Film crews and survey firms need a hexacopter drone with a stabilised gimbal camera that one person can carry to a site, make ready and fly. It is sold through dealers, who train the crews, replace damaged parts and hang other payloads from clamps made for 12 mm tube. Packing it, making it ready and changing its batteries must need no tools. A rotor must not end up turning the wrong way once it is made ready, and one control on the outside must stop all six. The aircraft works outdoors, also in light rain.

It carries a Micro Four Thirds camera with a 12 mm lens. The camera is held by its 1/4-20 UNC thread, with a locating hole 14 mm ahead of it.

The maker has a general machine, sheet and tube shop, plastics forming and printing, painting and electronics assembly. It buys mouldings, castings, forgings, extrusions, gears, springs, plating and catalogue parts, and has no laminating shop.

| Subject | Target or limit |
|---|---|
| Output | 200 a year |
| Take-off mass | 14.5 kg |
| Hover | 21 min with 20% charge left; 2.1 kW; 4,200 rpm at most |
| Supply | 44.4 V nominal |
| Camera with lens | 0.7 kg |
| Pan | endless, 90°/s |
| Roll | 40° each way, 60°/s |
| Tilt | 30° up, 100° down, 90°/s |
| Span over turning propellers | 2.0 m |
| Largest packed piece | 800 × 700 × 700 mm |
| Camera above level ground, any pose | 30 mm |
| Upward load at one rotor | 100 N |
| Landing load on each side | 240 N |

**Design reasoning**

**Lift inside two metres**

1. **Six 20 inch propellers, 650 mm from the centre.** They span 1,300 + 508 = 1,808 mm, and neighbouring tips clear by 142 mm. Hover power goes with one over diameter, so 18 inch propellers would raise 2.1 kW to 2.3 kW. Torque goes with diameter, so 22 inch ones would need 1.3 × 1.1 = 1.43 N m at full thrust, over the motor's 1.4 N m peak.

2. **Direct-drive outrunners.** A rotor is expected to lift 27 N at 0.64 N m and 4,200 rpm, and 54 N at 1.3 N m and 6,000 rpm. The motor gives 0.8 N m continuously. Thrust draws a circlip against the lower bearing, which bears up against a step in the base, so no press fit carries it. Four M3 screws clamp propeller and bell to the shaft's flange.

**Arms that come off by hand**

3. **Plug-in arms.** A hinge at the same radius, folding each arm down, would leave the motor shafts' tops 69 mm outside it. The core would then be about 830 mm wide, against 800 allowed. With the arms pulled out it measures 694 × 622 × 602 mm.

4. **The spigot carries the bending and the collar keeps it home.** The rotor's 100 N acts 303 mm from the shoulder: 30 N m. The 36 mm spigot enters 40 mm and bears on two lands about 26 mm apart, so each takes 1.2 to 1.3 kN, or about 6 MPa on the shorter one. An M45 × 1.5 collar draws the shoulder tight. The key enters its slot before the electrical contacts meet.

5. **Keyed by direction of rotation.** The key is on top on clockwise arms and below on the others. With the key alone, an arm of the wrong hand would hang upside down, still fit, and thrust downwards. A second pin therefore stands 60° from the top on every arm. That is 60° from the key on clockwise arms and 120° on the others, and each socket has slots for one hand only. An arm of the wrong hand stops 9.5 mm short, where neither its contacts nor its collar's thread can engage.

6. **Tubes of 32 × 0.8 mm in 6061-T6.** The section modulus is 597 mm³. Where the arm tube leaves its spigot, 100 N × 279 mm gives 47 MPa. The root tube is worse: 100 N × 462 mm at its block gives 77 MPa, against about 240 MPa proof strength.

**A frame inside the red shell**

7. **Metal frame, light skin.** Six root blocks sit between a 2 mm floor and a 2 mm top ring. With the plates 40 mm apart, an arm's moment becomes 1.2 kN in each. A load-bearing ABS shell would see 11 MPa at the stub and would soften in the sun. The two formed halves therefore cover the frame, shed rain and hold light fittings.

8. **The batteries set the hatch.** Two six-cell, 22 Ah packs in series give 44.4 V and 977 Wh. Side by side, their corners lie at radius 146 mm, so the opening has a radius of 148 mm. The hatch turns 6° on four catches and lifts off.

**Standing clear of the camera**

9. **Two fixed skids, 545 mm apart.** Half of 240 N acts on each strut, 155 mm outside its socket. In 16 × 1.2 mm tube that is 18.7 N m / 192 mm³ = 97 MPa. Between its pillars the leg bridge carries 20.3 N m, which gives about 109 MPa at the centre post's screw hole. Foam sleeves touch the ground first.

**Holding the picture still**

10. **Pan, then roll, then tilt, each driven directly.** Half a degree of backlash in a geared servo would move the picture 12 × tan 0.5° = 0.1 mm on the sensor. Frameless motors have no gears and leave a hollow shaft for the lead. Reaching full speed in 0.15 s needs:

| Axis | Allowed mass and radius of gyration | Needed | Continuous / peak |
|---|---|---|---|
| Pan | 2.5 kg, 100 mm | 0.26 N m | 0.42 / 0.6 N m |
| Roll | 1.8 kg, 80 mm | 0.08 N m | 0.42 / 0.6 N m |
| Tilt | 1.3 kg, 60 mm | 0.05 N m | 0.25 / 0.4 N m |

    Each shaft runs in two 6804 bearings. The tilt axis has a further bearing on the far side, in a steel housing that also balances the tilt motor.

11. **Balance by adjustment.** The cage lowers by up to 8 mm on slots. A slide moves the camera 2 mm forward or 4 mm back.

12. **Rubber in compression.** The gimbal plate rests on twelve balls above four small plates, which hang from two 12 mm rails. If a ball tears, the plate still lies above its support. The rails also take the dealers' clamps.

**Power, signals and the stop**

13. **Fused branches.** Full thrust takes about 4.9 kW at the shafts, or 138 A at 80% efficiency, so the main fuse is 150 A. Each arm has a 30 A fuse and a 40 A controller.

14. **One button under the tail.** It opens a gate that all six throttle signals pass. A hand reaching for it passes turning propellers, so crews must first stop them with the radio's motor kill. If the kill acted only through the flight controller, a hung controller would leave only the button, so a lead from the command receiver shuts the gate directly. The receiver is set to hold that lead's last pulse when the link fails, which neither drops the aircraft nor restarts its rotors.

15. **No loose leads on the arms.** Power and throttle run inside the tubes. One 24 V lead passes through the gimbal's hollow shafts, with a slip ring at pan. Roll and tilt have padded stops, so their leads need only slack.

**Making 200 a year**

- *Shell and hatch:* vacuum-formed ABS over male tools, then routed. The hatch skirt leans 5° to leave its tool.
- *Motor cups, 1,200 a year:* moulded in glass-filled nylon with 0.7° draft. A slide forms the neck.
- *Floor, ring, deck, tray and damper plates:* laser-cut flat, with no bends.
- *Couplings, drums and shafts:* turned, with bearing seats that must line up cut in one chucking where the shape allows.
- *Root blocks:* sawn from one extruded profile, then drilled.
- *Bridges, yoke and cage:* milled from bar or plate, chamfered and tumbled where hands go.
- *Tees, covers and small fittings:* nylon powder, with no tool.
- *Bought:* propellers, motor windings and magnets, bearings, controllers, radios, packs, connectors and camera.

**Assembly**

1. Bond and pin the root tubes and sockets, the two hands in turn; screw their blocks between floor and ring.
2. Fit the pillars and avionics deck, then bond the shell round the frame and screw in the battery tray.
3. Build the arms. The collar goes on before the motor cup closes the tube.
4. Build the gimbal joints, plug in their leads, close the caps and balance the camera.
5. Hang the gimbal on the rails and bolt on the undercarriage.
6. Plug in the arms, check direction of rotation on a bench supply, then fit propellers, packs and hatch.

For service, an arm comes off with its collar. With the battery tray out, every avionics unit lifts through the floor's opening.

**Check against the brief**

| Target | Verdict |
|---|---|
| 200 a year | Not shown; no moulding tool makes more than 1,200 pieces, but the shop's machine and assembly hours have to be worked out |
| 14.5 kg | **Missed**: about 16.6 kg estimated, to be weighed |
| 21 min, 20% left | To be tested; 977 Wh × 0.8 / 21 min allows 2.23 kW, which leaves the electronics 0.12 kW beside the rotors' 2.11 kW |
| 2.1 kW, 4,200 rpm | Power **missed** narrowly at 16.6 kg: 6 × 0.64 N m × 440 rad/s / 0.8 = 2.11 kW for the rotors alone, with the electronics on top; speed to be tested, with no margin |
| 44.4 V | Met |
| Camera 0.7 kg and its seat | Met; thread and pin 14 mm apart |
| Pan, roll, tilt | Ranges met, with a slip ring at pan and stops 3° past the ends of roll and tilt; speeds to be tested |
| 2.0 m span | Met, 1,808 mm |
| Packed size | Met, 694 × 622 × 602 mm |
| Carried and made ready by one person | Not shown at about 16.6 kg; the model has no handle or case yet, and needs one before a trial |
| 30 mm above ground | Met; more than 40 mm with the cage at its lowest |
| 100 N at a rotor | To be tested; tubes at 77 MPa or less, bonds unproven |
| 240 N a side | To be tested; struts at 97 MPa and bridges at 109 MPa, the thin floor at the pillars and the printed tees unproven |
| No tools, 12 mm clamps | Met; collars, hatch, straps and plugs work by hand, and the rails are 12 mm |
| Direction of rotation | Met; an arm enters only a socket of its own hand |
| External stop | To be tested; it stops the signals, on which every controller must stop its rotor, and only the battery plugs cut the power; turning propellers bar the way to the button, and that is unsettled: the buyer must be asked whether a stop that needs the radio first will do, or a control must go beyond the propellers |
| Light rain | To be tested; the motors are open and drain through their cups |

The excess mass is the price of aluminium and ABS where laminate would be lighter. It leaves full thrust at twice the weight: 324 N against 163 N. A 3 g landing at that mass puts 244 N on a skid, slightly over the stated load. The aircraft must lose 2.1 kg before release. At 14.5 kg the rotors need 2.11 kW × (14.5 / 16.6)^1.5 = 1.72 kW, so 18 Ah packs might do (799 Wh × 0.8 / 1.72 kW = 22 min, before the electronics take their share) and save 0.9 kg, if a hover at that mass bears it out; the rest has to be found part by part, perhaps in dearer carbon tube and sheet. The model has none of these savings yet: it still has the 22 Ah packs and heavier parts that bring it to about 16.6 kg.

Two smaller matters are unsettled. The camera clears the yoke by only about 2 mm at the ends of its adjustment, and the tolerances and flexing of yoke and cage must be summed against that gap. The fixed legs enter the picture when the camera pans sideways; unless the buyer agrees to that, they must be made to swing clear.

design.py (build123d, millimetres) builds the pieces and their assembly, and ends with product, the parts list, where each made piece names the folder of its shop programs. Its other words: bodies: what moves as one, the first standing still; joins: how the copies of a body hold; joints: a tree, each at 0 in the pose drawn; holds_by: the pair that keeps a setting, or hand, or load; stops: copies that meet at the end of a range; cables: drawn only; order: each copy with the way it comes from, and how far; show: about six seconds of the product at work; comes_out: pulls right out; bends: pressed aside as the other moves; yearly: how many are made in a year; spec: the ratings, loads, sizes and flows of such a product; drives: what moves each axis; tools: tool points with their payload; balances: it walks, flies, swims or balances; tolerances: datums, sizes and fits that matter, by piece. Part 1 of 4:

FILE: design.py
"""Six-rotor camera aircraft with plug-in arms and a three-axis gimbal."""

import math
from collections import namedtuple
from functools import cache

from build123d import *


# ---------------------------------------------------------------- holes
PITCH = {2: 0.4, 2.5: 0.45, 3: 0.5, 4: 0.7, 5: 0.8}
UP, DOWN, RIGHT, LEFT, BACK, FORE = (0, 0, 1), (0, 0, -1), (1, 0, 0), (-1, 0, 0), (0, 1, 0), (0, -1, 0)
Bore = namedtuple("Bore", "at along d depth kind blind", defaults=("drill", False))  # kind: drill, tap or ream
RUN_OUT, POINT = 2, 0.3  # pitches drilled past a blind thread; height of a drill's point per diameter


def polar(radius, count, start=0):
    """Points evenly round a circle."""
    turns = [math.radians(start + 360 * k / count) for k in range(count)]
    return [(radius * math.cos(t), radius * math.sin(t)) for t in turns]


def corners(x, y):
    return [(x, y), (-x, y), (-x, -y), (x, -y)]


def both_sides(half):
    """An outline that is symmetric about x = 0, from its right half."""
    return half + [(-x, y) for x, y in reversed(half)]


# ---------------------------------------------------------------- layout; heights count from the plane of the arms
ROTOR_R, ARMS = 650, 6
SKID_Z, SLEEVE_D = -482, 24
ARM_Z = SLEEVE_D / 2 - SKID_Z  # the plane of the arms above the floor
PAN_Y, GIMBAL_Z = -40, -336  # the pan axis; the height at which roll and tilt cross
PAN_OFFSET = 24  # they cross so far ahead of the pan axis that the camera balances the roll motor
ROLL_POSE, TILT_POSE = 6, 18
GLUE, TIGHT, LEAD_IN = 0.1, 0.005, 0.4  # bond line; a side of an outer ring's seat; chamfer at a bore
EDGE_BREAK = 0.3  # the edges that a hand meets are chamfered so far, on the mill without being drawn
PIN_PRESS, BUSH_PRESS = 0.02, 0.4  # dowel holes are reamed under size; rubber bushes are over size

# ---------------------------------------------------------------- shell and hatch
BODY = [(0, 108), (60, 103), (110, 91.5), (161, 71.5), (200, 45), (220, 21), (227, 0), (221, -21), (200, -42), (160, -63), (110, -76.5), (60, -83.5), (0, -86)]
WALL, SEAM = 1.6, 0.15
STUB_END, STUB_D, STUB_TAPER, STUB_BLEND = 327, 51, 4, 14
HATCH_R, HATCH_GAP, HATCH_FOOT, SKIRT_DRAFT = 161, 1, 67.1, 5
LEDGE_Z, OPENING_R = 64, 148
CREST = 3  # the sheet rounds the edge of the well
GASKET_R, GASKET_T = (156, 161.8), 4  # soft EPDM foam, 25 kPa; the skirt squeezes it by a quarter, with 40 N
TAPE_T = 0.1  # slip tape round the skirt's edge, over its layer of adhesive
CATCH_R, CATCH_T, CATCH_PAD, CATCH_Z, CATCHES = OPENING_R - 0.4, 2.4, 14, (74, 79.5), 4  # the hatch locks by a bayonet
CATCH_W, CATCH_LEAD = 60, (1, 1.5)  # a leg spans its notch all through the turn, and so centres the hatch
LUG_W, LUG_T, LUG_OVER, LUG_RAMP, HEEL_W = 18, 3, 4, (6, 1.5), 4
LUG_Z = LEDGE_Z - WALL
NOTCH_R, NOTCH_W, NOTCH_CORNER, CATCH_ANGLE, HATCH_TURN = OPENING_R + LUG_OVER + 1.3, LUG_W + 4, 3, 45, 6.1
DETENT_ANGLE, DETENT_W, DETENT_T, DETENT_D, DETENT_IN = 90, 14, 1.4, 6, 1.2  # a leaf whose nose springs into the rim, locked and open
DETENT_R = OPENING_R + DETENT_IN - DETENT_D / 2
GRIP_ANGLE = 20  # the finger lips stand so far to each side of the rear
STRAP_L, STRAP_H, STRAP_T = 109, 21, 1.5  # joggle strips behind the shell's seam
ANTENNAS, ANTENNA_L = [(160, 135), (160, 90), (160, 45)], (80, 80, 55)  # radius and bearing under the tail: command, telemetry, video
BUTTON_AT, GIMBAL_SOCKET_AT, DRAIN_AT = (160, 67), (40, 90), (10, 135)  # the drain lies clear of the pan motor
SMA_D, SMA_PITCH, BARREL_D, DRAIN_D = 6.35, 0.706, 16, 4  # SMA bulkhead 1/4-36; M16 barrels of the button and the socket

# ---------------------------------------------------------------- centre frame
PLATE_T, THICK_T = 2, 3
ROOT_R, ROOT_L, ROOT_W, ROOT_H = 164, 24, 42, 38
ROOT_RING_R, ROOT_LOBE, ROOT_PAD = 18, 10, 8  # a root block is a ring with four lobes for the screws, and a pad for the pin
ROOT_SCREWS = corners(7, 17.5)
FRAME_TIP, FLOOR_OPENING_R, RING_OPENING_R = 192, 100, 150
WAY_W, WAY_END, FLOOR_WINDOW = 24, 152, (157, 24, 64)
FLOOR_Z = -ROOT_H / 2 - PLATE_T  # its underside
STANDOFFS, DECK_DROP, TRAY_RISE = corners(30, 114), 30, 10
DECK_Z, DECK_W, DECK_L = FLOOR_Z - DECK_DROP - PLATE_T, 196, 244
TRAY_Z = -ROOT_H / 2 + TRAY_RISE
BATTERY, BATTERY_X = (91, 206, 61), 57.5
BELT_W, BELT_T, BELT_Y, BATTERY_PAD = 20, 1.5, 55, (90, 206, 1)
MAST_Y, MAST_H, MAST_D, MAST_HEAD = -126, 50, 8, 16
INLET_X, INLET_Y, INLET_PLUG = 14, 130, (22, 10, 11)  # the packs' sockets stand on the floor, so that the tray lifts out free
INLET_SCREWS, INLET_WAY = [(s * 35, INLET_Y) for s in (1, -1)], (46, 56)
FUSE, FUSE_AT = (16, 40, 24), (-14, 76)
POWER_D, POWER_RISE, POWER_T, CLINCH_D = 100, 6, 2, 4.2
POWER_SCREWS, POWER_PAD_R, POWER_PAD_GAP, LUG_H = corners(32, 18.5), 42, 10.6, 9  # heavy leads end in ring lugs on screw terminals, so high above the board
POWER_INLETS, POWER_AUX = [(0, 0), (0, 41)], [(-37, 25), (-39, -22), (38, 24)]
POWER_LINK, POWER_ARMING, POWER_KILL, POWER_SIGNAL = (0, -43), (0, 28.5), (-40, 15), (31, -3.6)
POWER_Z = DECK_Z + PLATE_T + POWER_RISE
FLIGHT_Y, FLIGHT, FLIGHT_PAD = -77, (80, 46, 15), (14, 40, 3)  # every unit on the deck lies under the floor's opening
DECK_CABLE, DECK_CABLE_D = (62, 50), 12

# ---------------------------------------------------------------- arm coupling; z runs outward from the shoulder
JOINT_R = 347
TUBE_D, TUBE_WALL = 32, 0.8
SEAT_R = TUBE_D / 2 + GLUE
PLUG_D, SPIGOT_D, SPIGOT_L = 26, 36, 40  # 36 H7/f7
NUT_THREAD, NUT_PITCH, THREAD_Z = 45, 1.5, (-12.5, -5)  # M45 x 1.5
RELIEF_R, FLANGE_Z = 21.3, (STUB_END + 2 * GLUE - JOINT_R, -16)
TUBE_STOP, ROOT_STOP, SHOULDER_T = -25, -47, 4
LAND_R = STUB_D / 2 - WALL - 3 * GLUE  # the socket's cone lies in the stub's taper
LAND_L = 11
LAND_LOW, LAND_TOP = (LAND_R + run * math.tan(math.radians(STUB_TAPER)) for run in (2, LAND_L))
SEAL_Z, SEAL_GROOVE = -34, (16.7, 2)  # both O-rings are squeezed by 13%, and greased
KEY_Z, KEY_D, KEY_L, KEY_TOP = -8, 3, 6, 20.5  # the key enters its slot 2 before the contacts meet
KEY_RUN = 1.2  # the slot runs on past the key, so that the shoulder seats first
HAND_ANGLE, HAND_PLAY = 60, 0.3  # a second pin stands so far from the top on every arm; its slot has play, so that the key alone sets the angle
HAND_X, HAND_Y = polar(1, 1, 90 + HAND_ANGLE)[0]
ROOT_PIN_Z, PIN_PLAY = -63, 0.05  # dowels through the root tube set the socket upright and at its radius
INSERT_KEY, INSERT_KEY_R, PLUG_FACE, CONTACT_L = 3, 14.3, -31, 8  # a rib clocks each connector insert; the pins lie back in the spigot's nose
SEAL_LEAD = (0.6, 1.5)  # the ramp at each edge that the spigot's O-ring passes: deep, long
CHAMBER_R, CHAMBER_Z = 22, (-29.5, -18)  # the socket is hollowed between the two lands that carry the spigot
SOCKET_OUT = [(17.5, -79), (18, -78.5), (18, -47), (19.5, -45), (19.5, FLANGE_Z[0] - LAND_L - 3), (LAND_TOP, FLANGE_Z[0] - LAND_L), (LAND_LOW, FLANGE_Z[0] - 2), (LAND_LOW, FLANGE_Z[0]), (25, FLANGE_Z[0]), (25, FLANGE_Z[1]),
              (RELIEF_R, FLANGE_Z[1]), (RELIEF_R, THREAD_Z[0]), (NUT_THREAD / 2, THREAD_Z[0]), (NUT_THREAD / 2, THREAD_Z[1] - 1.2), (RELIEF_R, THREAD_Z[1]), (RELIEF_R, -0.5), (RELIEF_R - 0.5, 0)]
CHAMBER = [(SPIGOT_D / 2, CHAMBER_Z[0] - SEAL_LEAD[1]), (SPIGOT_D / 2 + SEAL_LEAD[0], CHAMBER_Z[0]), (CHAMBER_R, CHAMBER_Z[0]),
           (CHAMBER_R, CHAMBER_Z[1]), (SPIGOT_D / 2 + SEAL_LEAD[0], CHAMBER_Z[1]), (SPIGOT_D / 2, CHAMBER_Z[1] + SEAL_LEAD[1])]
SOCKET_IN = [(SEAT_R + 0.4, -79), (SEAT_R, -78.6), (SEAT_R, ROOT_STOP), (PLUG_D / 2 + 0.05, ROOT_STOP), (PLUG_D / 2 + 0.05, -SPIGOT_L - 1), (SPIGOT_D / 2, -SPIGOT_L - 1), *CHAMBER, (SPIGOT_D / 2, -SEAL_LEAD[1]), (SPIGOT_D / 2 + SEAL_LEAD[0], 0)]
SPIGOT_R = SPIGOT_D / 2 - 0.02
SPIGOT_OUT = [(SPIGOT_R - 0.6, -SPIGOT_L), (SPIGOT_R, -SPIGOT_L + 1.5), (SPIGOT_R, SEAL_Z - 1), (SEAL_GROOVE[0], SEAL_Z - 1), (SEAL_GROOVE[0], SEAL_Z + 1), (SPIGOT_R, SEAL_Z + 1),
              (SPIGOT_R, 0), (21, 0), (21, SHOULDER_T), (19.5, SHOULDER_T), (19.5, 23), (18.5, 24)]
SHROUD_R = 15.2  # the spigot's nose is bored out round the contacts
SPIGOT_IN = [(SHROUD_R + LEAD_IN, -SPIGOT_L), (SHROUD_R, LEAD_IN - SPIGOT_L), (SHROUD_R, PLUG_FACE), (PLUG_D / 2 + 0.05, PLUG_FACE), (PLUG_D / 2 + 0.05, TUBE_STOP), (SEAT_R, TUBE_STOP), (SEAT_R, 23.6), (SEAT_R + 0.4, 24)]
SPIGOT_HOLES = [Bore((0, SPIGOT_R, KEY_Z), FORE, KEY_D - PIN_PRESS, 3, "ream")]
SPIGOT_HOLES += [Bore((s * HAND_X * SPIGOT_R, s * HAND_Y * SPIGOT_R, KEY_Z), (-s * HAND_X, -s * HAND_Y, 0), KEY_D - PIN_PRESS, 3, "ream") for s in (1, -1)]  # each hand uses one of the two
SOCKET_HOLES = [Bore((0, SOCKET_OUT[1][0], ROOT_PIN_Z), FORE, KEY_D - PIN_PRESS, 3, "ream")]
COLLAR_R, COLLAR_Z, FLUTES, FLUTE_D, FLUTE_DEEP, FLUTE_W = 26.5, (-15.5, 16), 10, 6, 1.4, 5
COLLAR_OUT = [(COLLAR_R - 0.8, COLLAR_Z[0]), (COLLAR_R, COLLAR_Z[0] + 0.8), (COLLAR_R, 5), (23, 9), (22.5, 14.5), (21, COLLAR_Z[1])]
SCALLOP_R, SCALLOP_Z, SCALLOP_W = 22, 8, 3  # the flutes go on, shallower, over the collar's nose
COLLAR_RELIEF = (NUT_THREAD / 2 + 0.2, -4)
COLLAR_IN = [(23.7, COLLAR_Z[0]), (23.05, COLLAR_Z[0] + 0.8), (23.05, THREAD_Z[0]), (NUT_THREAD / 2, THREAD_Z[0]), (NUT_THREAD / 2, COLLAR_RELIEF[1]), COLLAR_RELIEF, (COLLAR_RELIEF[0], SHOULDER_T), (19.7, SHOULDER_T), (19.7, COLLAR_Z[1])]
NECK_END = -57  # from the rotor's axis
ARM_TUBE_L = ROTOR_R + NECK_END - JOINT_R - TUBE_STOP
RIVETS, RIVET_D, RIVET_GRIP, WEEP = (NECK_END - 9, NECK_END - 22), 3, 2.65, (NECK_END - 36, 2)  # under the arm: two rivets hold the cup upright, and a hole lets out dew
ARM_TUBE_HOLES = [Bore((0, TUBE_D / 2, KEY_Z - TUBE_STOP), FORE, KEY_D + PIN_PLAY, TUBE_D), Bore((HAND_X * TUBE_D / 2, HAND_Y * TUBE_D / 2, KEY_Z - TUBE_STOP), (-HAND_X, -HAND_Y, 0), KEY_D + PIN_PLAY, 3)] + [Bore((0, -TUBE_D / 2, ARM_TUBE_L + x - NECK_END), BACK, d, 3) for x, d in (*[(x, RIVET_D + 0.1) for x in RIVETS], WEEP)]
ROOT_TUBE_L = JOINT_R + ROOT_STOP - ROOT_R + 2
ROOT_TUBE_HOLES = [Bore((0, TUBE_D / 2, ROOT_TUBE_L + ROOT_PIN_Z - ROOT_STOP), FORE, KEY_D + PIN_PLAY, TUBE_D), Bore((0, TUBE_D / 2, ROOT_L / 2 + 2), FORE, KEY_D + PIN_PLAY, 3)]
ROOT_HOLES = [Bore((x, y, side * ROOT_H / 2), (0, 0, -side), 3, 7, "tap", True) for side in (1, -1) for x, y in ROOT_SCREWS] + [Bore((0, 0, ROOT_H / 2), DOWN, KEY_D - PIN_PRESS, 4, "ream")]

# ---------------------------------------------------------------- motor cup, motor and propeller
CUP_R, CUP_Z, CUP_DRAFT, CUP_HEEL, CUP_LIP = 47.5, (-17, 29), 0.7, 4, 1
CUP_WALL, CUP_THIN, NECK_BLEND = 3.4, 2.4, 4  # the wall is thinner at the neck, where it would sink
CUP_SPIGOT, NECK_BORE, CUP_RELIEF = 30, 27.4, 42
BOSSES, BOSS_D, MOUNT_Z = polar(38, 4, 45), 7.4, 15
BOSS_PILOT, BOSS_CORE, BOSS_CORE_Z = 2.4, 3.8, 3
CUP_VENT_R, CUP_VENT_W, CUP_VENT_ANGLE = (16, 39), 7, 18  # slots in the floor let the propeller's wash and the rain through
CUP_HOLES = [Bore((x, 0, -TUBE_D / 2 + TUBE_WALL), UP, RIVET_D + 0.1, 3) for x in RIVETS]
BUNG_X, BUNG_L, BUNG_SQUEEZE, BUNG_HOLES = -52, 6, 0.9, [(4.5, -3, 3.5), (-4.5, -3, 3.5), (0, 5, 2)]  # seals the neck round the three leads
MOUNT_R, MOUNT_TAB = 33, 9
MOTOR_SCREWS = corners(12.5, 12.5)  # four M4 on a 25 square
MOTOR_VENTS, VENT_D = polar(20.5, 4, 73) + polar(20.5, 4, 17), 9  # through plate and base; the phase leads take the first
ESC, ESC_GAP, ESC_FINS, ESC_PLUG = (28, 46, 10), 3, (7, 1.2, 9), (16, 7, 6)
ESC_SCREWS = [(0, 28), (0, -28)]
MOUNT_HOLES = [Bore((x, y, THICK_T), DOWN, 3, THICK_T, "tap") for x, y in ESC_SCREWS]
MOTOR_Z = MOUNT_Z + THICK_T  # the motor's heights count from its base
MOTOR_R, MOTOR_H = 33.5, 42
STATOR_D, STATOR_H, STATOR_BORE, STATOR_Z, SLOTS, POLES = 60, 12, 22, 12, 24, 28
AIR_GAP, FLUX_R, FLUX_Z = 0.5, 32.2, (8, 29)
B688, B6804, B685 = (8, 16, 5, 10.6), (20, 32, 7, 23.8), (5, 11, 5, 6.9)  # bore, outside, width, inner ring
MOTOR_BEARINGS = (2.5, 24)
BASE_T, BASE_TOP = 5, MOTOR_BEARINGS[1] + B688[2]
BASE_OUT = [(26.5, 0), (27, 0.5), (27, BASE_T), (13, BASE_T), (13, STATOR_Z), (STATOR_BORE / 2 - 0.02, STATOR_Z), (STATOR_BORE / 2 - 0.02, BASE_TOP - 0.5), (STATOR_BORE / 2 - 0.5, BASE_TOP)]
BASE_SEAT, BASE_STEP = B688[1] / 2 - TIGHT, MOTOR_BEARINGS[0] + B688[2]
BASE_IN = [(8.4, 0), (BASE_SEAT, 0.4), (BASE_SEAT, BASE_STEP), (7, BASE_STEP), (7, MOTOR_BEARINGS[1]), (BASE_SEAT, MOTOR_BEARINGS[1]), (BASE_SEAT, BASE_TOP - 0.4), (8.4, BASE_TOP)]
BASE_HOLES = [Bore((x, y, 0), UP, 4, BASE_T, "tap") for x, y in MOTOR_SCREWS] + [Bore((x, y, 0), UP, VENT_D, BASE_T) for x, y in MOTOR_VENTS]
CEILING, HUB_D, PILOT_D = 35, 6, 4
BELL_OUT = [(FLUX_R - 0.4, FLUX_Z[1] - 2.5), (FLUX_R - 0.02, FLUX_Z[1] - 2.1), (FLUX_R - 0.02, FLUX_Z[1]), (MOTOR_R, FLUX_Z[1]), (MOTOR_R, 31.5), (21, MOTOR_H)]
BELL_IN = [(30.5, FLUX_Z[1] - 2.5), (30.5, 31), (25.5, CEILING), (HUB_D / 2, CEILING), (HUB_D / 2, MOTOR_H)]
PROP_SCREWS = polar(6, 4)  # 4 pilot, four M3 on a 12 circle; the screws clamp propeller and bell to the shaft's flange
BELL_VENT_R, BELL_VENT = 25, (16, 8)  # under each blade's root a slot throws out the air that has passed the coils
BELL_POCKET_R, BELL_WEB = (10, 20), 2  # the bell's top is hollowed from below, round its hub
BELL_HOLES = [Bore((x, y, CEILING), UP, 3.2, MOTOR_H - CEILING) for x, y in PROP_SCREWS]
FLUX_OUT, FLUX_IN = [(MOTOR_R, FLUX_Z[0]), (MOTOR_R, FLUX_Z[1])], [(FLUX_R, FLUX_Z[0]), (FLUX_R, FLUX_Z[1])]
SHIM_T, CLIP_T, PRELOAD_H = 0.5, 0.8, 1  # a wave spring on the upper bearing draws the circlip against the lower
CLIP_Z = MOTOR_BEARINGS[0] - SHIM_T - CLIP_T
SHAFT_R, SHAFT_FLANGE = B688[0] / 2 - TIGHT, 9.5  # 8 g6: it slips through both bearings
SHAFT_NECK = BASE_TOP + PRELOAD_H + SHIM_T
SHAFT_OUT = [(3.6, -0.5), (SHAFT_R, -0.1), (SHAFT_R, CLIP_Z - 0.1), (3.8, CLIP_Z - 0.1), (3.8, CLIP_Z + CLIP_T), (SHAFT_R, CLIP_Z + CLIP_T), (SHAFT_R, SHAFT_NECK), (SHAFT_FLANGE, SHAFT_NECK), (SHAFT_FLANGE, CEILING),
             (HUB_D / 2 + 0.015, CEILING), (HUB_D / 2 + 0.015, MOTOR_H - 1), (HUB_D / 2 - 0.3, MOTOR_H - 0.3), (PILOT_D / 2 - 0.02, MOTOR_H - 0.3), (PILOT_D / 2 - 0.02, MOTOR_H + 8.5), (PILOT_D / 2 - 0.5, MOTOR_H + 9)]
SHAFT_HOLES = [Bore((x, y, CEILING), DOWN, 3, CEILING - SHAFT_NECK, "tap") for x, y in PROP_SCREWS]
PROP_HUB_T, PROP_BORE = 4.5, PILOT_D + 0.05
# radius, leading edge, trailing edge, rise, blade angle, thickness, thickness at the edges
BLADE = [(22, 10, -10, 0, 0, PROP_HUB_T, PROP_HUB_T), (28, 10.5, -10.5, 0.2, 3, 4.5, 3.8), (34, 12.5, -12.5, 0.5, 8, 4.5, 2.7), (40, 18, -15, 1, 12, 4.5, 1.8), (46, 27, -18, 1.4, 14.5, 4.5, 1.1),
         (54, 33.5, -22, 1.8, 15, 4.4, 1), (66, 36, -26, 2.2, 14.5, 4.3, 1), (82, 35.5, -28, 2.6, 14, 4.1, 1), (105, 33, -26, 3, 13, 3.8, 1), (135, 29, -21.5, 3.2, 12, 3.4, 1),
         (165, 25, -17, 3.2, 11, 3, 1), (195, 20.5, -12, 3.1, 9.5, 2.5, 1), (220, 16.5, -8, 3, 8.5, 2.1, 1), (238, 13.5, -5, 2.8, 8, 1.8, 1), (248, 11, -3, 2.7, 7.5, 1.6, 1), (254, 6.5, -0.5, 2.6, 7.5, 1.3, 1)]
AIRFOIL = [(0, 0), (0.08, 0.52), (0.3, 1), (0.65, 0.68), (1, 0)]  # share of the chord, share of the crown

# ---------------------------------------------------------------- landing gear
LEG_Y, STRUT_D, STRUT_WALL, STRUT_Z, STRUT_START, STRUT_KNEE, STRUT_BEND, STRUT_ANGLE = 72, 16, 1.2, -89, 82, 141, 32, 71.5
STRUT_REACH = (STRUT_Z - SKID_Z) / math.sin(math.radians(STRUT_ANGLE))  # from the knee to the skid's axis
SKID_X = STRUT_KNEE + STRUT_REACH * math.cos(math.radians(STRUT_ANGLE))
STRUT_TANGENT = STRUT_BEND * math.tan(math.radians(STRUT_ANGLE / 2))
TEE_SEAT, TEE_TOP, TEE_BOLT, TEE_D, TEE_L = 9, 36, 26, 20, 32
TEE_GRIP = 20  # across the bolt's seats, so that its thread stands through the lock nut
SKID_D, SKID_WALL, SKID_L, CAP_T, SLEEVE_L, SLEEVE_RIBS = 12, 1.5, 360, 5, 84, 9
BRIDGE_END, BRIDGE_H, BRIDGE_T, BRIDGE_WEB, BRIDGE_BLOCK, BRIDGE_VEE = 117, 20, 20, 10, 75, -14
BRIDGE = both_sides([(10, BRIDGE_VEE), (40, 5), (67, 5), (BRIDGE_BLOCK, BRIDGE_H / 2), (BRIDGE_END, BRIDGE_H / 2), (BRIDGE_END, -BRIDGE_H / 2), (43, -BRIDGE_H / 2), (14, -27)])
PILLAR_X, CROSS_X, PILLAR_D = 103, 91, 12
PILLAR_L = FLOOR_Z - STRUT_Z - BRIDGE_H / 2
PILLARS = corners(PILLAR_X, LEG_Y)
WEB_Y = LEG_Y + (BRIDGE_T - BRIDGE_WEB) / 2
POST_D, POST_L = 6, DECK_Z - STRUT_Z - BRIDGE_VEE
RAIL_X, RAIL_Z, RAIL_D, RAIL_WALL, RAIL_Y, RAIL_L = 54, -128, 12, 1, -122, 220  # 12 mm payload rails
BRIDGE_HOLES = [hole for s in (1, -1) for hole in (
    Bore((s * PILLAR_X, 0, BRIDGE_H / 2), DOWN, 5.5, BRIDGE_H), Bore((s * CROSS_X, -BRIDGE_T / 2, 0), BACK, 3.4, BRIDGE_T), Bore((s * RAIL_X, LEG_Y - WEB_Y, 5), DOWN, 4.5, 15),
    Bore((s * BRIDGE_END, 0, 0), (-s, 0, 0), STRUT_D + 0.1, BRIDGE_END - STRUT_START + 0.5, "drill", True))] + [Bore((0, LEG_Y - WEB_Y, BRIDGE_VEE), DOWN, 3.4, 13)]
CLAMP_T, CLAMP_W, CLAMP_SCREW, CLAMP_GAP, CLAMP_EAR, CLAMP_R = 8, 26, 9.6, 0.4, 6, 9
HANGER_H = STRUT_Z - BRIDGE_H / 2 - RAIL_Z
CLAMP_TAPS = [Bore((s * CLAMP_SCREW, CLAMP_GAP, CLAMP_T / 2), BACK, 2.5, 6.5, "tap", True) for s in (1, -1)]
HANGER_HOLES = CLAMP_TAPS + [Bore((0, HANGER_H, CLAMP_T / 2), FORE, 4, 7, "tap", True)]
RAIL_CAP_HOLES = [Bore((s * CLAMP_SCREW, CLAMP_EAR, CLAMP_T / 2), FORE, 2.9, CLAMP_EAR - CLAMP_GAP) for s in (1, -1)]

# ---------------------------------------------------------------- gimbal base
PAN_Z, BALL_H, BALL_D, BALL_NECK = -153, 14, 18, 8
DAMPER_Z = PAN_Z - THICK_T - BALL_H  # top of the damper plates
BRACKET_Y, BRACKET_H, BRACKET_SCREW = 63, RAIL_Z - DAMPER_Z, 5
BALLS = [(-20, -17), (20, -17), (0, -33)]  # from the bracket, toward the pan axis
BRACKET_HOLES = CLAMP_TAPS + [Bore((s * BRACKET_SCREW, BRACKET_H, CLAMP_T / 2), FORE, 2.5, 6, "tap", True) for s in (1, -1)]

# ---------------------------------------------------------------- gimbal joints; z = 0 is the drum's seat, the output is at -z
DRUM_R, NOSE_R, NOSE_L, DRUM_FLOOR = 29, 19, 13, 3
LONG, SHORT = 14, 8  # stacks of the frameless motors: pan and roll, tilt
TORQUE_OD, TORQUE_ID, TORQUE_GAP, TORQUE_BORE, TORQUE_RIM, TORQUE_HEAD, TORQUE_Z = 50, 35, 0.6, 26, 1.6, 4, 7.5
OUT_Z, OUT_PILOT, HOLLOW_D = -14.5, 1.5, 8.6  # the leads' plugs pass the bore; slit liners go in after them
OUT_SCREWS, DRUM_SCREWS = polar(7, 4, 45), polar(26.3, 4, 45)
DRIVER_D, DRIVER_HOLE, BOARD_T, DRIVER_Z = 52, 9, 1.6, 13.5  # the board's underside lies DRIVER_Z above the stack's length
CAP_THREAD, CAP_PITCH, CAP_L, CAP_TOP, GROMMET_D = 54, 0.75, 4.6, 2, 11
LEAD_D, BOOT_R, BOOT_RISE = 3, 7, 2.3  # the lead comes along the cap into an angled boot that grips it
CLOCK_D, CLOCK_L, CLOCK_NOTCH = 1.4, 4, (1.6, 24.6)  # a pin through the drum's wall stands in a notch of the board
DRUM_SEAM, SEAM_BREAK = (5.5, 6.5, 0.4), 0.2  # the groove round the drum: from, to, deep; the chamfer on its lips
SLIP_Z = (-13, 5, 11)  # the pan joint's slip ring: foot, top of the body, top of the hub
SLIP_HUB_D, SLIP_FLAT, STAY_Z = 5, 1.8, 6  # a stay from the board holds the hub still by its flat
ENCODER_MAGNET = (10, 20, 5)  # bore, outside and height of the ring under each driver board
COIL_PADS = [(3.5, 21.6), (0, 21.6), (-3.5, 21.6)]
OUT_HOLES = [Bore((x, y, OUT_Z - OUT_PILOT), UP, 3, 9, "tap", True) for x, y in OUT_SCREWS]
DRUM_CAP_OUT = [(CAP_THREAD / 2 - 1, 0), (CAP_THREAD / 2 - 0.6, 0.4), (CAP_THREAD / 2 - 0.6, 0.6), (CAP_THREAD / 2, 1.2), (CAP_THREAD / 2, CAP_L + CAP_TOP - 0.5), (CAP_THREAD / 2 - 0.5, CAP_L + CAP_TOP)]
DRUM_CAP_IN = [(24.5, 0), (24.5, CAP_L), (GROMMET_D / 2, CAP_L), (GROMMET_D / 2, CAP_L + CAP_TOP)]
DRUM_CAP_HOLES = [Bore((x, y, CAP_L + CAP_TOP), DOWN, 2, 1, "drill", True) for x, y in polar(18, 2)]  # blind, for a pin spanner; the thread is sealed with a low-strength compound
JOURNAL_R, MAGNET_SEAT_R, STATOR_SEAT_R = B6804[0] / 2 - 0.015, TORQUE_BORE / 2 - 0.015, TORQUE_OD / 2 + 0.025  # bonded seats


def drum_profile(stack):
    """Outside and inside of a joint's housing."""
    board = DRIVER_Z + stack
    top, seat, inner = board + BOARD_T + CAP_L + 0.5, B6804[1] / 2 - TIGHT, TORQUE_OD / 2 - TORQUE_RIM + 0.6
    low, high, deep = DRUM_SEAM
    groove = [(DRUM_R, low - SEAM_BREAK), (DRUM_R - SEAM_BREAK, low), (DRUM_R - deep, low), (DRUM_R - deep, high), (DRUM_R - SEAM_BREAK, high), (DRUM_R, high + SEAM_BREAK)]
    outside = [(NOSE_R - 0.5, -NOSE_L), (NOSE_R - 0.02, -NOSE_L + 0.5), (NOSE_R - 0.02, 0), (DRUM_R - EDGE_BREAK, 0), (DRUM_R, EDGE_BREAK), *groove, (DRUM_R, top - 0.8), (DRUM_R - 0.8, top)]
    inside = [(seat + 0.4, -NOSE_L), (seat, -NOSE_L + 0.4), (seat, B6804[2] - NOSE_L), (seat - 1.5, B6804[2] - NOSE_L), (seat - 1.5, DRUM_FLOOR - B6804[2]), (seat, DRUM_FLOOR - B6804[2]), (seat, DRUM_FLOOR - 0.9), (seat + 0.4, DRUM_FLOOR - 0.5),
              (inner, DRUM_FLOOR - 0.5), (inner, TORQUE_Z), (STATOR_SEAT_R, TORQUE_Z), (STATOR_SEAT_R, board), (DRIVER_D / 2 + 0.15, board), (DRIVER_D / 2 + 0.15, board + 1), (CAP_THREAD / 2 + 0.1, board + 1),
              (CAP_THREAD / 2 + 0.1, board + 2.5), (CAP_THREAD / 2, board + 2.5), (CAP_THREAD / 2, top - EDGE_BREAK), (CAP_THREAD / 2 + EDGE_BREAK, top)]
    return outside, inside


def drum_holes(stack):
    return [Bore((x, y, 0), UP, 2.5, 5.8, "tap", True) for x, y in DRUM_SCREWS] + [Bore((0, DRUM_R, DRIVER_Z + stack + BOARD_T / 2), FORE, CLOCK_D, CLOCK_L)]


def hollow_shaft_profile(stack):
    """Outside and inside of a joint's shaft. It slips through both inner rings, which are bonded on while the wave spring preloads them."""
    journal, hub, end, top = JOURNAL_R, MAGNET_SEAT_R, OUT_Z - OUT_PILOT, TORQUE_Z + stack + 2
    outside = [(journal - 0.4, end), (journal, end + 0.4), (journal, DRUM_FLOOR), (11.7, DRUM_FLOOR), (11.7, 4.2), (14.5, 4.2), (14.5, TORQUE_Z - 2), (hub, TORQUE_Z - 2), (hub, top - 0.5), (hub - 0.5, top)]
    inside = [(HOLLOW_D / 2, end), (HOLLOW_D / 2, 0), (9, 0), (9, top - 2), (10.05, top - 2), (10.05, top)]
    return outside, inside


# ---------------------------------------------------------------- gimbal links; y and z count from where roll and tilt cross
PAN_POST_D, PAN_POST_L, KNUCKLE, KNUCKLE_H, BEAM_T = 26, 22.5, 24, 22, 14
KNUCKLE_Z = PAN_Z + OUT_Z - PAN_POST_L - GIMBAL_Z
PILOT_R = B6804[0] / 2
PILOT_SEAT, NOSE_SEAT = 2 * PILOT_R + 0.02, 2 * NOSE_R + 0.04
PAN_POST_OUT = [(PILOT_R - 0.4, -PAN_POST_L - OUT_PILOT + 0.2), (PILOT_R - 0.02, -PAN_POST_L - OUT_PILOT + 0.6), (PILOT_R - 0.02, -PAN_POST_L), (PAN_POST_D / 2 - 1, -PAN_POST_L), (PAN_POST_D / 2, -PAN_POST_L + 1), (PAN_POST_D / 2, -4), (15, -4), (15, 0)]
PAN_POST_IN = [(HOLLOW_D / 2, PAN_POST_OUT[0][1]), (HOLLOW_D / 2, -OUT_PILOT), (PILOT_R + 0.02, -OUT_PILOT), (PILOT_R + 0.02, -0.3), (PILOT_R + 0.3, 0)]
PAN_POST_HOLES = [Bore((x, y, -OUT_PILOT), DOWN, 3.2, PAN_POST_L) for x, y in OUT_SCREWS]
YOKE_Y, YOKE_T, YOKE_H, YOKE_LEFT, YOKE_ARM_T, LINK_T = 76, 10, 24, -114, 8, 5
ROLL_Y = YOKE_Y + YOKE_T - OUT_Z  # the roll drum's seat
FOOT_Z, FOOT_H, FOOT_T = 94, 20, 8.5
FOOT_SCREWS = [(x, FOOT_Z + z) for x, z in corners(8, 5)]
ARM_REACH, TRIM_L = ROLL_Y - LINK_T - PAN_OFFSET, 4  # from the pan axis to the roll mount; the short screws that close spare holes
KNUCKLE_SCREWS = [Bore((s * KNUCKLE / 2, 0, KNUCKLE_Z - KNUCKLE_H / 2 + z), (-s, 0, 0), 2.5, TRIM_L + 0.7, "tap", True) for s in (1, -1) for z in (3, -3)]
PAN_ARM_HOLES = ([Bore((x, y, KNUCKLE_Z), DOWN, 3.4, KNUCKLE_H) for x, y in OUT_SCREWS] + [Bore((0, 0, KNUCKLE_Z), DOWN, HOLLOW_D, KNUCKLE_H)]
                 + [Bore((x, ARM_REACH, z), FORE, 3, 6, "tap", True) for x, z in FOOT_SCREWS] + KNUCKLE_SCREWS)
COVER_Z, COVER_W, COVER_H, COVER_DEEP, COVER_FACET, BOX_WALL = 63, 48, 38, 16, 11, 1.5
COVER_SCREWS, COVER_LUG, COVER_WAY = [(20.5, 0), (-20.5, 0)], (2.5, 20, 7), (-14.5, 5.3)  # the lead lies in a notch of the top wall
CONTROL, CONTROL_SCREWS, CONTROL_GAP = (34, 32), [(13.5, 12.5), (-13.5, -12.5)], 2.6
STOP_R, STOP_D, STOP_L, PAD_D, PAD_L = 24, 4, 20, 11, 7  # padded pins stop roll and tilt 3 degrees past the controller's range
ROLL_STOP, TILT_STOP, STOP_EDGE = (0, STOP_R), polar(STOP_R, 1, 35)[0], 3.5  # the yoke meets the one, the right side's rear edge the other
MOUNT_RING = [Bore((x, y, LINK_T), DOWN, 2.9, LINK_T) for x, y in DRUM_SCREWS]
ROLL_MOUNT_HOLES = (MOUNT_RING + [Bore((x, z, LINK_T), DOWN, 3.4, LINK_T) for x, z in FOOT_SCREWS] + [Bore((x, COVER_Z + z, LINK_T), DOWN, 2.5, LINK_T) for x, z in COVER_SCREWS]
                    + [Bore((0, COVER_Z, LINK_T), DOWN, HOLLOW_D, LINK_T), Bore((*ROLL_STOP, LINK_T), DOWN, STOP_D - PIN_PRESS, LINK_T, "ream")])
CAGE_LEFT, CAGE_RIGHT, SIDE_T, CAGE_Y, CAGE_T = -104, 68, 6, 36, 6
CAGE_BACK = 6  # cage and camera sit so far back that they balance on the tilt axis
SIDE_Y = CAGE_Y - CAGE_BACK
TILT_X = CAGE_RIGHT - OUT_Z  # the tilt drum's seat
YOKE_END = (38, 52)
YOKE_KNEE = (30, 33)  # inside and outside of the left arm's bend, behind the swing of the cage's side
YOKE_SHOULDER = (44, 48)  # inside and outside of the right arm's bend, beyond the swing of the camera at its lowest and rearmost
YOKE_SCREWS = [(sum(YOKE_END) / 2 - 1, z) for z in (7, -7)]
YOKE_DOWELS, DOWEL_D, DOWEL_L = [(YOKE_END[1] - 2.5, z) for z in (9.5, -9.5)], 2, 8  # they line the tilt drum up with the pivot
TILT_MOUNT_HOLES = (MOUNT_RING + [Bore((y, z, LINK_T), DOWN, 3.4, LINK_T) for y, z in YOKE_SCREWS] + [Bore((y, z, LINK_T), DOWN, DOWEL_D + PIN_PRESS, LINK_T, "ream") for y, z in YOKE_DOWELS]
                    + [Bore((*TILT_STOP, LINK_T), DOWN, STOP_D - PIN_PRESS, LINK_T, "ream")])
YOKE = [(TILT_X - LINK_T, YOKE_END[0]), (TILT_X - LINK_T, YOKE_END[1]), (YOKE_SHOULDER[1], YOKE_Y + YOKE_T), (-85, YOKE_Y + YOKE_T), (YOKE_LEFT, YOKE_KNEE[1]), (YOKE_LEFT, -YOKE_H / 2), (YOKE_LEFT + YOKE_ARM_T, -YOKE_H / 2), (YOKE_LEFT + YOKE_ARM_T, YOKE_KNEE[0]), (-80, YOKE_Y), (YOKE_SHOULDER[0], YOKE_Y), (66, 48), (66, YOKE_END[0])]
CLIP_X, CLIP_RISE = 36, 4  # the lead's clip behind the yoke
YOKE_WINDOWS, YOKE_WINDOW_H, PIVOT_D = [(-44, 54), (24, 18)], 13, 18
LEAD_GROOVE_W, LEAD_GROOVE_DEEP = 4, 5  # from the bore to the right window the lead lies in a groove, out of the shelf's swing
LEAD_GROOVE_R = 10  # the keyseat cutter runs out in the bore and in the window
LEAD_GROOVE = [(x, YOKE_Y + LEAD_GROOVE_DEEP - LEAD_GROOVE_R) for x in (5, 20)]
YOKE_HOLES = ([Bore((x, YOKE_Y + YOKE_T, z), FORE, 3.4, YOKE_T) for x, z in OUT_SCREWS] + [Bore((0, YOKE_Y + YOKE_T, 0), FORE, HOLLOW_D, YOKE_T)]
              + [Bore((TILT_X - LINK_T, y, z), LEFT, 3, 8, "tap", True) for y, z in YOKE_SCREWS] + [Bore((YOKE_LEFT + YOKE_ARM_T / 2, 0, YOKE_H / 2), DOWN, 3, 4, "tap")]
              + [Bore((TILT_X - LINK_T, y, z), LEFT, DOWEL_D - PIN_PRESS, DOWEL_L / 2 + 1, "ream", True) for y, z in YOKE_DOWELS])
PIVOT_OUT = [(11.5, -13), (12.5, -12), (12.5, 0), (PIVOT_D / 2 - 0.02, 0), (PIVOT_D / 2 - 0.02, YOKE_ARM_T - 0.5), (PIVOT_D / 2 - 0.5, YOKE_ARM_T)]
PIVOT_SEAT = B685[1] / 2 - TIGHT  # the pin floats in the bearing; the housing is solid steel, and balances the tilt motor about roll
PIVOT_PIN_D = B685[0] - 2 * TIGHT  # 5 g6: it slips into the bearing
PIVOT_IN = [(0, 0), (4.5, 0), (4.5, YOKE_ARM_T - B685[2]), (PIVOT_SEAT, YOKE_ARM_T - B685[2]), (PIVOT_SEAT, YOKE_ARM_T - 0.3), (B685[1] / 2 + 0.3, YOKE_ARM_T)]

# ---------------------------------------------------------------- camera cage
RING_R, RING_BORE, WING, WING_ROOT, CROWN_W, CROWN_TOP, CHIN_W, CHIN_LOW = 49.5, 44.5, 25, 29, 32, 83, 34, -61
CAGE_STEP, GROOVE_W, GROOVE_DEEP, SLOT_W = 2, 1.5, 0.7, 2.9
SIDE_X, SIDE_SCREWS, SIDE_SLOT = (CAGE_LEFT + SIDE_T / 2, CAGE_RIGHT - SIDE_T / 2), (9, -21), 8
TRIM_SCREWS, RING_SEAM_R = [(SIDE_X[1], 22), (28, 50), (-28, 50)], 47
GYRO_SCREWS, GYRO_SLOT = [(28, 56), (-28, 56)], 21
SHELF_Z, SHELF_BACK, TRIPOD_Y, CAMERA_PIN_Y = -44, 34, 16, 2  # 1/4-20 UNC with a pin 14 ahead of it
SLIDE_W, SLIDE_FOOT, SLIDE_T, SLIDE_TRAVEL = 11, 19, 3, (2, 4)  # both stand in a slide, which trims the camera forward and back
SHELF_SCREWS = [(s * 29, SHELF_Z - SIDE_T / 2) for s in (1, -1)]
LEAD_Z, JACK_X, SHUTTER_X = -54, CHIN_W - 9.5, RING_R + 5.5
CAGE_HOLES = [Bore((CHIN_W, LEAD_Z, CAGE_T / 2), LEFT, 3.5, 8, "drill", True), Bore((JACK_X, LEAD_Z, 0), UP, 4, 3.2, "drill", True), Bore((SHUTTER_X, 0, CAGE_T), DOWN, 7, CAGE_T)] + [Bore((x, z, CAGE_T), DOWN, SLOT_W, CAGE_T) for x, z in SHELF_SCREWS] + [Bore((CAGE_LEFT + 11, z, CAGE_T), DOWN, 2, CAGE_T) for z in SIDE_SCREWS]
CAGE_HOLES += [Bore((x, z, 0), UP, 2.5, CAGE_T - CAGE_STEP, "tap") for x, z in TRIM_SCREWS]
SIDE_TAPS = [Bore((-SIDE_Y, z, SIDE_T / 2), RIGHT, 2.5, 7, "tap", True) for z in SIDE_SCREWS]
LEFT_SIDE_HOLES = SIDE_TAPS + [Bore((0, 0, SIDE_T), DOWN, round(PIVOT_PIN_D - PIN_PRESS, 2), SIDE_T, "ream")]
RIGHT_SIDE_HOLES = SIDE_TAPS + [Bore((x, y, SIDE_T), DOWN, 3.4, SIDE_T) for x, y in OUT_SCREWS] + [Bore((0, 0, SIDE_T), DOWN, HOLLOW_D, SIDE_T)]
SHELF_HOLES = [Bore((x, -CAGE_Y, -SIDE_T / 2), BACK, 2.5, 7, "tap", True) for x, z in SHELF_SCREWS]
SLIDE_H = SIDE_T + SLIDE_T
SLIDE_HOLES = [Bore((0, TRIPOD_Y, -0.3), DOWN, 6.6, SLIDE_H - 0.3), Bore((0, CAMERA_PIN_Y, -0.3), DOWN, 3 - PIN_PRESS, SLIDE_H - 0.3, "ream")]
GYRO_Z, GYRO_BOX, GYRO, GYRO_BOARD_SCREWS = 67, (63, 31, 14), (42, 24), [(16.5, -0.5), (-16.5, -0.5)]
GYRO_PLUG_X, BOARD_CORNER = 14, 1.5


# ================================================================ shared features
def half_section(outside, inside=()):
    """Half the section of a round piece, from its outside and its inside (radius, z)."""
    inside = list(inside) or [(0, outside[0][1])]
    if inside[0][0] == 0:
        inside = [(0, outside[0][1])] + inside[1:] if len(inside) == 1 else [(0, outside[0][1])] + inside
    points = outside + (inside[::-1] if len(inside) > 1 else [(0, outside[-1][1]), inside[0]])
    return Face(Wire.make_polygon([(r, 0, z) for r, z in points]))


def bored(holes):
    """The room of drilled, reamed and tapped holes."""
    rooms = []
    for hole in holes:
        r, deep = hole.d / 2, hole.depth
        core = r - PITCH[hole.d] / 2 if hole.kind == "tap" else r
        floor = deep + RUN_OUT * PITCH[hole.d] if hole.kind == "tap" else deep
        wall = [(r, -0.5 if hole.kind != "tap" else 0), (r, deep)]
        if hole.blind and hole.kind == "tap":
            wall += [(core, deep), (core, floor)]
        end = (0, floor + 2 * POINT * core) if hole.blind else (0, deep)
        shape = Face(Wire.make_polygon([(x, 0, z) for x, z in [(0, wall[0][1]), *wall, end]]))
        rooms.append(Solid.revolve(shape, 360, Axis.Z).moved(Plane(hole.at, z_dir=hole.along).location))
    return rooms


def seat(at, along, d, depth):
    """The room of a milled bore with its lead-in."""
    return turned([(d / 2 + LEAD_IN, 0), (d / 2, LEAD_IN), (d / 2, depth)]).moved(Plane(at, z_dir=along).location)


def tube(d, wall, length):
    with BuildPart() as piece:
        with BuildSketch():
            Circle(d / 2)
            Circle(d / 2 - wall, mode=Mode.SUBTRACT)
        extrude(amount=length)
    return piece.part


def turned(outside, inside=(), holes=()):
    with BuildPart() as piece:
        revolve(half_section(outside, inside), axis=Axis.Z)
        if holes:
            add(bored(holes), mode=Mode.SUBTRACT)
    return piece.part


def hollows(sketch):
    """The inside corners of a sketch's outline."""
    face = sketch.faces()[0]
    ring = lambda v: [Vector(v) + Vector(x, y) for x, y in polar(0.2, 36, 5)]
    return [v for v in face.outer_wire().vertices() if sum(face.is_inside(p) for p in ring(v)) >= 20]


ON_FLOOR = (Align.CENTER, Align.CENTER, Align.MIN)
HANGING = (Align.CENTER, Align.CENTER, Align.MAX)


# ================================================================ shell
BODY_LINE = Edge.make_spline([Vector(r, 0, z) for r, z in BODY], [Vector(1, 0, 0), Vector(-1, 0, 0)])


def belly(radius, angle):
    """A place on the shell's underside: z points out, x away from the centre."""
    spot = BODY_LINE.closest_points(Edge.make_line((radius, 0, 0), (radius, 0, -100)))[0]
    inward = BODY_LINE.tangent_at(spot)
    return Rot(0, 0, angle) * Plane(spot, x_dir=-inward, z_dir=(-inward.Z, 0, inward.X)).location


@cache
def saucer(inset):
    """The body of revolution, so far inside the outer skin."""
    line = BODY_LINE
    if inset:
        places = [k / 30 for k in range(31)]
        line = Edge.make_spline([line @ u + Vector((line % u).Z, 0, -(line % u).X) * inset for u in places], [Vector(1, 0, 0), Vector(-1, 0, 0)])
    half = Face(Wire([line, Edge.make_line(line @ 1, line @ 0)]))
    return Solid.revolve(half.rotate(Axis.Z, 180 / ARMS), 360, Axis.Z)


@cache
def skin(inset, past=0):
    """The saucer with its six blended stubs."""
    slope, start = math.tan(math.radians(STUB_TAPER)), 180
    tip = STUB_D / 2 - inset
    with BuildPart() as body:
        add(saucer(inset))
        for k in range(ARMS):
            axis = Plane.YZ.rotated((0, 0, 360 / ARMS * k)).offset(start)
            add(Solid.make_cone(tip + (STUB_END - start) * slope, tip - past * slope, STUB_END + past - start, axis))
        roots = [e for e in body.edges().filter_by(GeomType.BSPLINE) if e.bounding_box().size.Z < 90]
        fillet(roots, STUB_BLEND + inset)
    return body.part


def hatch_well(inset):
    """The recess that the hatch lies in, down to its ledge."""
    foot, lean = HATCH_R + HATCH_GAP + inset, math.tan(math.radians(SKIRT_DRAFT))
    return Solid.make_cone(foot, foot + 60 * lean, 60, Plane.XY.offset(LEDGE_Z - inset))


def recessed(inset, past=0):
    """The skin with the hatch's well."""
    with BuildPart() as body:
        add(skin(inset, past))
        add(hatch_well(inset), mode=Mode.SUBTRACT)
        fillet([e for e in body.edges() if e.bounding_box().min.Z > LEDGE_Z + 2], CREST - inset)
    return body.part


DETENT_NOTCHES = [polar(DETENT_R, 1, DETENT_ANGLE + turn)[0] for turn in (0, HATCH_TURN)]

def make_upper_shell():
    with BuildPart() as shell:
        add(recessed(0))
        add(recessed(WALL, 2), mode=Mode.SUBTRACT)
        split(bisect_by=Plane.XY.offset(SEAM / 2), keep=Keep.TOP)
        with Locations((0, 0, LEDGE_Z)):
            Cylinder(OPENING_R, 10, mode=Mode.SUBTRACT)
        with BuildSketch(Plane.XY.offset(LEDGE_Z)):
            with PolarLocations(NOTCH_R - 8, CATCHES, CATCH_ANGLE + HATCH_TURN):
                RectangleRounded(16, NOTCH_W, NOTCH_CORNER)
            with Locations(*DETENT_NOTCHES):
                Circle(DETENT_D / 2 + 0.1)
        extrude(amount=3, both=True, mode=Mode.SUBTRACT)  # ways for the hatch's lugs, and the detent's notches
    return shell.part


BELLY_HOLES = [(x, y, PILLAR_D + 1) for x, y in PILLARS] + [(0, s * WEB_Y, POST_D + 1.5) for s in (1, -1)]
FITTINGS = [*[(belly(*spot), SMA_D + 0.15) for spot in ANTENNAS], *[(belly(*spot), BARREL_D + 0.2) for spot in (BUTTON_AT, GIMBAL_SOCKET_AT)], (belly(*DRAIN_AT), DRAIN_D)]
FITTING_HOLES = [Bore(tuple(place.position), tuple(-place.z_axis.direction), d, WALL + 1) for place, d in FITTINGS]


def make_lower_shell():
    with BuildPart() as shell:
        add(skin(0))
        add(skin(WALL, 2), mode=Mode.SUBTRACT)
        split(bisect_by=Plane.XY.offset(-SEAM / 2), keep=Keep.BOTTOM)
        for x, y, d in BELLY_HOLES:  # pillars and centre posts
            with Locations((x, y, -75)):
                Cylinder(d / 2, 40, mode=Mode.SUBTRACT)
        add(bored(FITTING_HOLES), mode=Mode.SUBTRACT)
    return shell.part


def hatch_body(inset, below=0):
    lean = math.tan(math.radians(SKIRT_DRAFT))
    skirt = Solid.make_cone(HATCH_R - inset + below * lean, HATCH_R - inset - 60 * lean, 60 + below, Plane.XY.offset(HATCH_FOOT - below))
    return saucer(inset) & skirt


def make_hatch():
    with BuildPart() as hatch:
        add(hatch_body(0))
        add(hatch_body(WALL, 1), mode=Mode.SUBTRACT)
    return hatch.part


def make_hatch_gasket():
    return tube(2 * GASKET_R[1], GASKET_R[1] - GASKET_R[0], GASKET_T)


def make_hatch_catch():
    """A pad under the dome, a stiff leg, a ramped lug that turns in under the ledge, and a heel that stops at the notch's end."""
    arc, back, foot, half = math.degrees(CATCH_W / CATCH_R), CATCH_R - CATCH_T, LUG_Z - LUG_T, LUG_W / 2
    with BuildPart() as catch:
        with BuildSketch(Plane.XZ.rotated((0, 0, -arc / 2))) as side:
            Polygon((CATCH_R - CATCH_LEAD[0], foot), (CATCH_R, foot + CATCH_LEAD[1]), (CATCH_R, 95), (CATCH_R - CATCH_PAD, 95), (CATCH_R - CATCH_PAD, CATCH_Z[1]), (back, CATCH_Z[0]), (back, foot), align=None)
            fillet([v for v in side.vertices() if v.Y == CATCH_Z[0]], 1.2)
        revolve(axis=Axis.Z, revolution_arc=arc)
        add(saucer(WALL + GLUE), mode=Mode.INTERSECT)
        with BuildSketch(Plane.YZ.offset(OPENING_R - 2)):
            Polygon((-half, foot + 0.3), (half, foot + 0.3), (half, LUG_Z), (LUG_RAMP[0] - half, LUG_Z), (-half, LUG_Z - LUG_RAMP[1]), align=None)
        extrude(amount=LUG_OVER + 2, taper=0.6)
        with BuildSketch(Plane.YZ.offset(OPENING_R - 1)):
            with Locations((half - HEEL_W / 2 - 0.1, LEDGE_Z - 1)):
                Rectangle(HEEL_W - 0.2, 4)
        extrude(amount=3, taper=0.6)
    return catch.part


def make_hatch_detent():
    """A pad under the dome, and a leaf that hangs from it with a round nose."""
    arc, back, foot = math.degrees(DETENT_W / CATCH_R), CATCH_R - DETENT_T, LUG_Z - 2
    with BuildPart() as detent:
        with BuildSketch(Plane.XZ.rotated((0, 0, -arc / 2))) as side:
            Polygon((CATCH_R - 0.8, foot), (CATCH_R, foot + 1), (CATCH_R, 95), (CATCH_R - CATCH_PAD, 95), (CATCH_R - CATCH_PAD, CATCH_Z[1] + 1), (back, CATCH_Z[0] + 2), (back, foot), align=None)
            fillet([v for v in side.vertices() if v.Y == CATCH_Z[0] + 2], 1.2)
        revolve(axis=Axis.Z, revolution_arc=arc)
        add(saucer(WALL + GLUE), mode=Mode.INTERSECT)
        with BuildSketch(Plane.XY.offset(foot + 1)):
            with Locations((DETENT_R, 0)):
                Circle(DETENT_D / 2)
            split(bisect_by=Plane.YZ.offset(back + 0.2))
        extrude(amount=WALL + 2)
    return detent.part


def make_hatch_grip():  # a finger lip at the rear
    with BuildPart() as grip:
        with BuildSketch(Plane.YZ):
            Polygon((138, 70), (151, 70), (151, 79), (156, 80), (156, 82), (138, 83.5), align=None)
        extrude(amount=16, both=True)
        add(saucer(-GLUE), mode=Mode.SUBTRACT)
    return grip.part


def strap_outline():
    """The strap's drafted edges, as a block that runs through the shell."""
    with BuildPart() as block:
        with BuildSketch(Plane.YZ.offset(BODY[6][0] - 15)):
            Rectangle(STRAP_L, STRAP_H)
        extrude(amount=15, taper=1)
    return block.part


def make_seam_strap():
    with BuildPart() as strap:
        add(strap_outline())
        add(saucer(WALL + GLUE), mode=Mode.INTERSECT)
        add(saucer(WALL + GLUE + STRAP_T), mode=Mode.SUBTRACT)
    return strap.part


def frame_outline():
    """A hexagon with a flat end under each arm, and the root blocks' screw holes."""
    with BuildSketch() as plate:
        tips = [Vector(FRAME_TIP, s * (ROOT_W / 2 + 6)).rotate(Axis.Z, 360 / ARMS * k) for k in range(ARMS) for s in (-1, 1)]
        Polygon(*tips, align=None)
        fillet(plate.vertices(), 6)
        with PolarLocations(ROOT_R + ROOT_L / 2, ARMS):
            with Locations(*ROOT_SCREWS):
                Circle(1.7, mode=Mode.SUBTRACT)
    return plate.sketch


def make_floor():
    with BuildPart() as floor:
        with BuildSketch():
            add(frame_outline())
            Circle(FLOOR_OPENING_R, mode=Mode.SUBTRACT)
            with PolarLocations(WAY_END - 35, ARMS):
                SlotOverall(70, WAY_W, mode=Mode.SUBTRACT)  # ways for the arms' leads
            with Locations((0, 110)):
                RectangleRounded(*INLET_WAY, 8, mode=Mode.SUBTRACT)  # way for the battery leads
            with Locations((0, FLIGHT_Y)):
                RectangleRounded(FLIGHT[0] + 4, FLIGHT[1] + 6, 8, mode=Mode.SUBTRACT)  # the flight controller lifts out
            with Locations(*INLET_SCREWS):
                Circle(CLINCH_D / 2, mode=Mode.SUBTRACT)
            for angle in (30, 150, 210, 270, 330):
                with PolarLocations(FLOOR_WINDOW[0], 1, angle):
                    SlotOverall(FLOOR_WINDOW[2], FLOOR_WINDOW[1], rotation=90, mode=Mode.SUBTRACT)
            with Locations(*PILLARS):
                Circle(2.75, mode=Mode.SUBTRACT)
            with Locations(*STANDOFFS):
                Circle(1.7, mode=Mode.SUBTRACT)
        extrude(amount=PLATE_T)
    return floor.part


def make_top_ring():
    with BuildPart() as ring:
        with BuildSketch():
            add(frame_outline())
            Circle(RING_OPENING_R, mode=Mode.SUBTRACT)
            with PolarLocations(166, ARMS, 30):
                SlotOverall(70, 12, rotation=90, mode=Mode.SUBTRACT)
        extrude(amount=PLATE_T)
    return ring.part


def root_profile():
    with BuildSketch() as profile:
        Circle(ROOT_RING_R)
        RectangleRounded(ROOT_PAD, ROOT_H, 0.5)
        with GridLocations(ROOT_W - ROOT_LOBE, ROOT_H - ROOT_LOBE, 2, 2):
            RectangleRounded(ROOT_LOBE, ROOT_LOBE, 1)
        fillet(hollows(profile), 1)
        Circle(SEAT_R, mode=Mode.SUBTRACT)
    return profile.sketch


def make_root_block():
    with BuildPart() as block:
        extrude(Plane.YZ * root_profile(), ROOT_L / 2, both=True)
        add(bored(ROOT_HOLES), mode=Mode.SUBTRACT)
    return block.part


def make_root_tube():
    with BuildPart() as root:
        add(tube(TUBE_D, TUBE_WALL, ROOT_TUBE_L))
        add(bored(ROOT_TUBE_HOLES), mode=Mode.SUBTRACT)
    return root.part


def make_avionics_deck():
    with BuildPart() as deck:
        with BuildSketch() as plate:
            Polygon(*both_sides([(38, DECK_L / 2), (DECK_W / 2, 62), (DECK_W / 2, -62), (44, -DECK_L / 2)]), align=None)
            fillet(plate.vertices(), 8)
            Circle(30, mode=Mode.SUBTRACT)
            with Locations((29, 75)):
                RectangleRounded(40, 52, 10, mode=Mode.SUBTRACT)
            with Locations((-43, 72)):
                RectangleRounded(18, 44, 8, mode=Mode.SUBTRACT)
            with Locations((0, 106)):
                SlotOverall(36, 16, mode=Mode.SUBTRACT)
            with Locations((0, -46)):
                SlotOverall(56, 18, mode=Mode.SUBTRACT)
            with Locations((0, -101)):
                RectangleRounded(36, 28, 8, mode=Mode.SUBTRACT)
            with Locations(DECK_CABLE):
                Circle(DECK_CABLE_D / 2, mode=Mode.SUBTRACT)
            with Locations(*POWER_SCREWS):
                Circle(CLINCH_D / 2, mode=Mode.SUBTRACT)
            with Locations(*STANDOFFS, (0, WEB_Y), (0, -WEB_Y)):
                Circle(1.7, mode=Mode.SUBTRACT)
        extrude(amount=PLATE_T)
    return deck.part


def make_battery_tray():
    edge, end = BATTERY_X + BATTERY[0] / 2, BATTERY[1] / 2 - 8
    with BuildPart() as tray:
        with BuildSketch() as plate:
            Polygon(*both_sides([(37, 120), (42, end), (edge, end), (edge, -end), (42, -end), (37, -118), (10, -135)]), align=None)
            fillet(plate.vertices(), 5)
            with Locations(*corners(BATTERY_X - BATTERY[0] / 2 - 1.5, BELT_Y)):
                RectangleRounded(3, BELT_W + 2, 1, mode=Mode.SUBTRACT)  # slots for the straps
            with GridLocations(2 * BATTERY_X, BELT_Y, 2, 3):
                RectangleRounded(64, 42, 8, mode=Mode.SUBTRACT)
            with Locations(*STANDOFFS, (0, MAST_Y)):
                Circle(1.7, mode=Mode.SUBTRACT)
        extrude(amount=PLATE_T)
    return tray.part


def rod_profile(d, length):
    return [(d / 2 - 0.3, 0), (d / 2, 0.3), (d / 2, length - 0.3), (d / 2 - 0.3, length)]


def end_taps(size, depth, length):
    return [Bore((0, 0, 0), UP, size, depth, "tap", True), Bore((0, 0, length), DOWN, size, depth, "tap", True)]
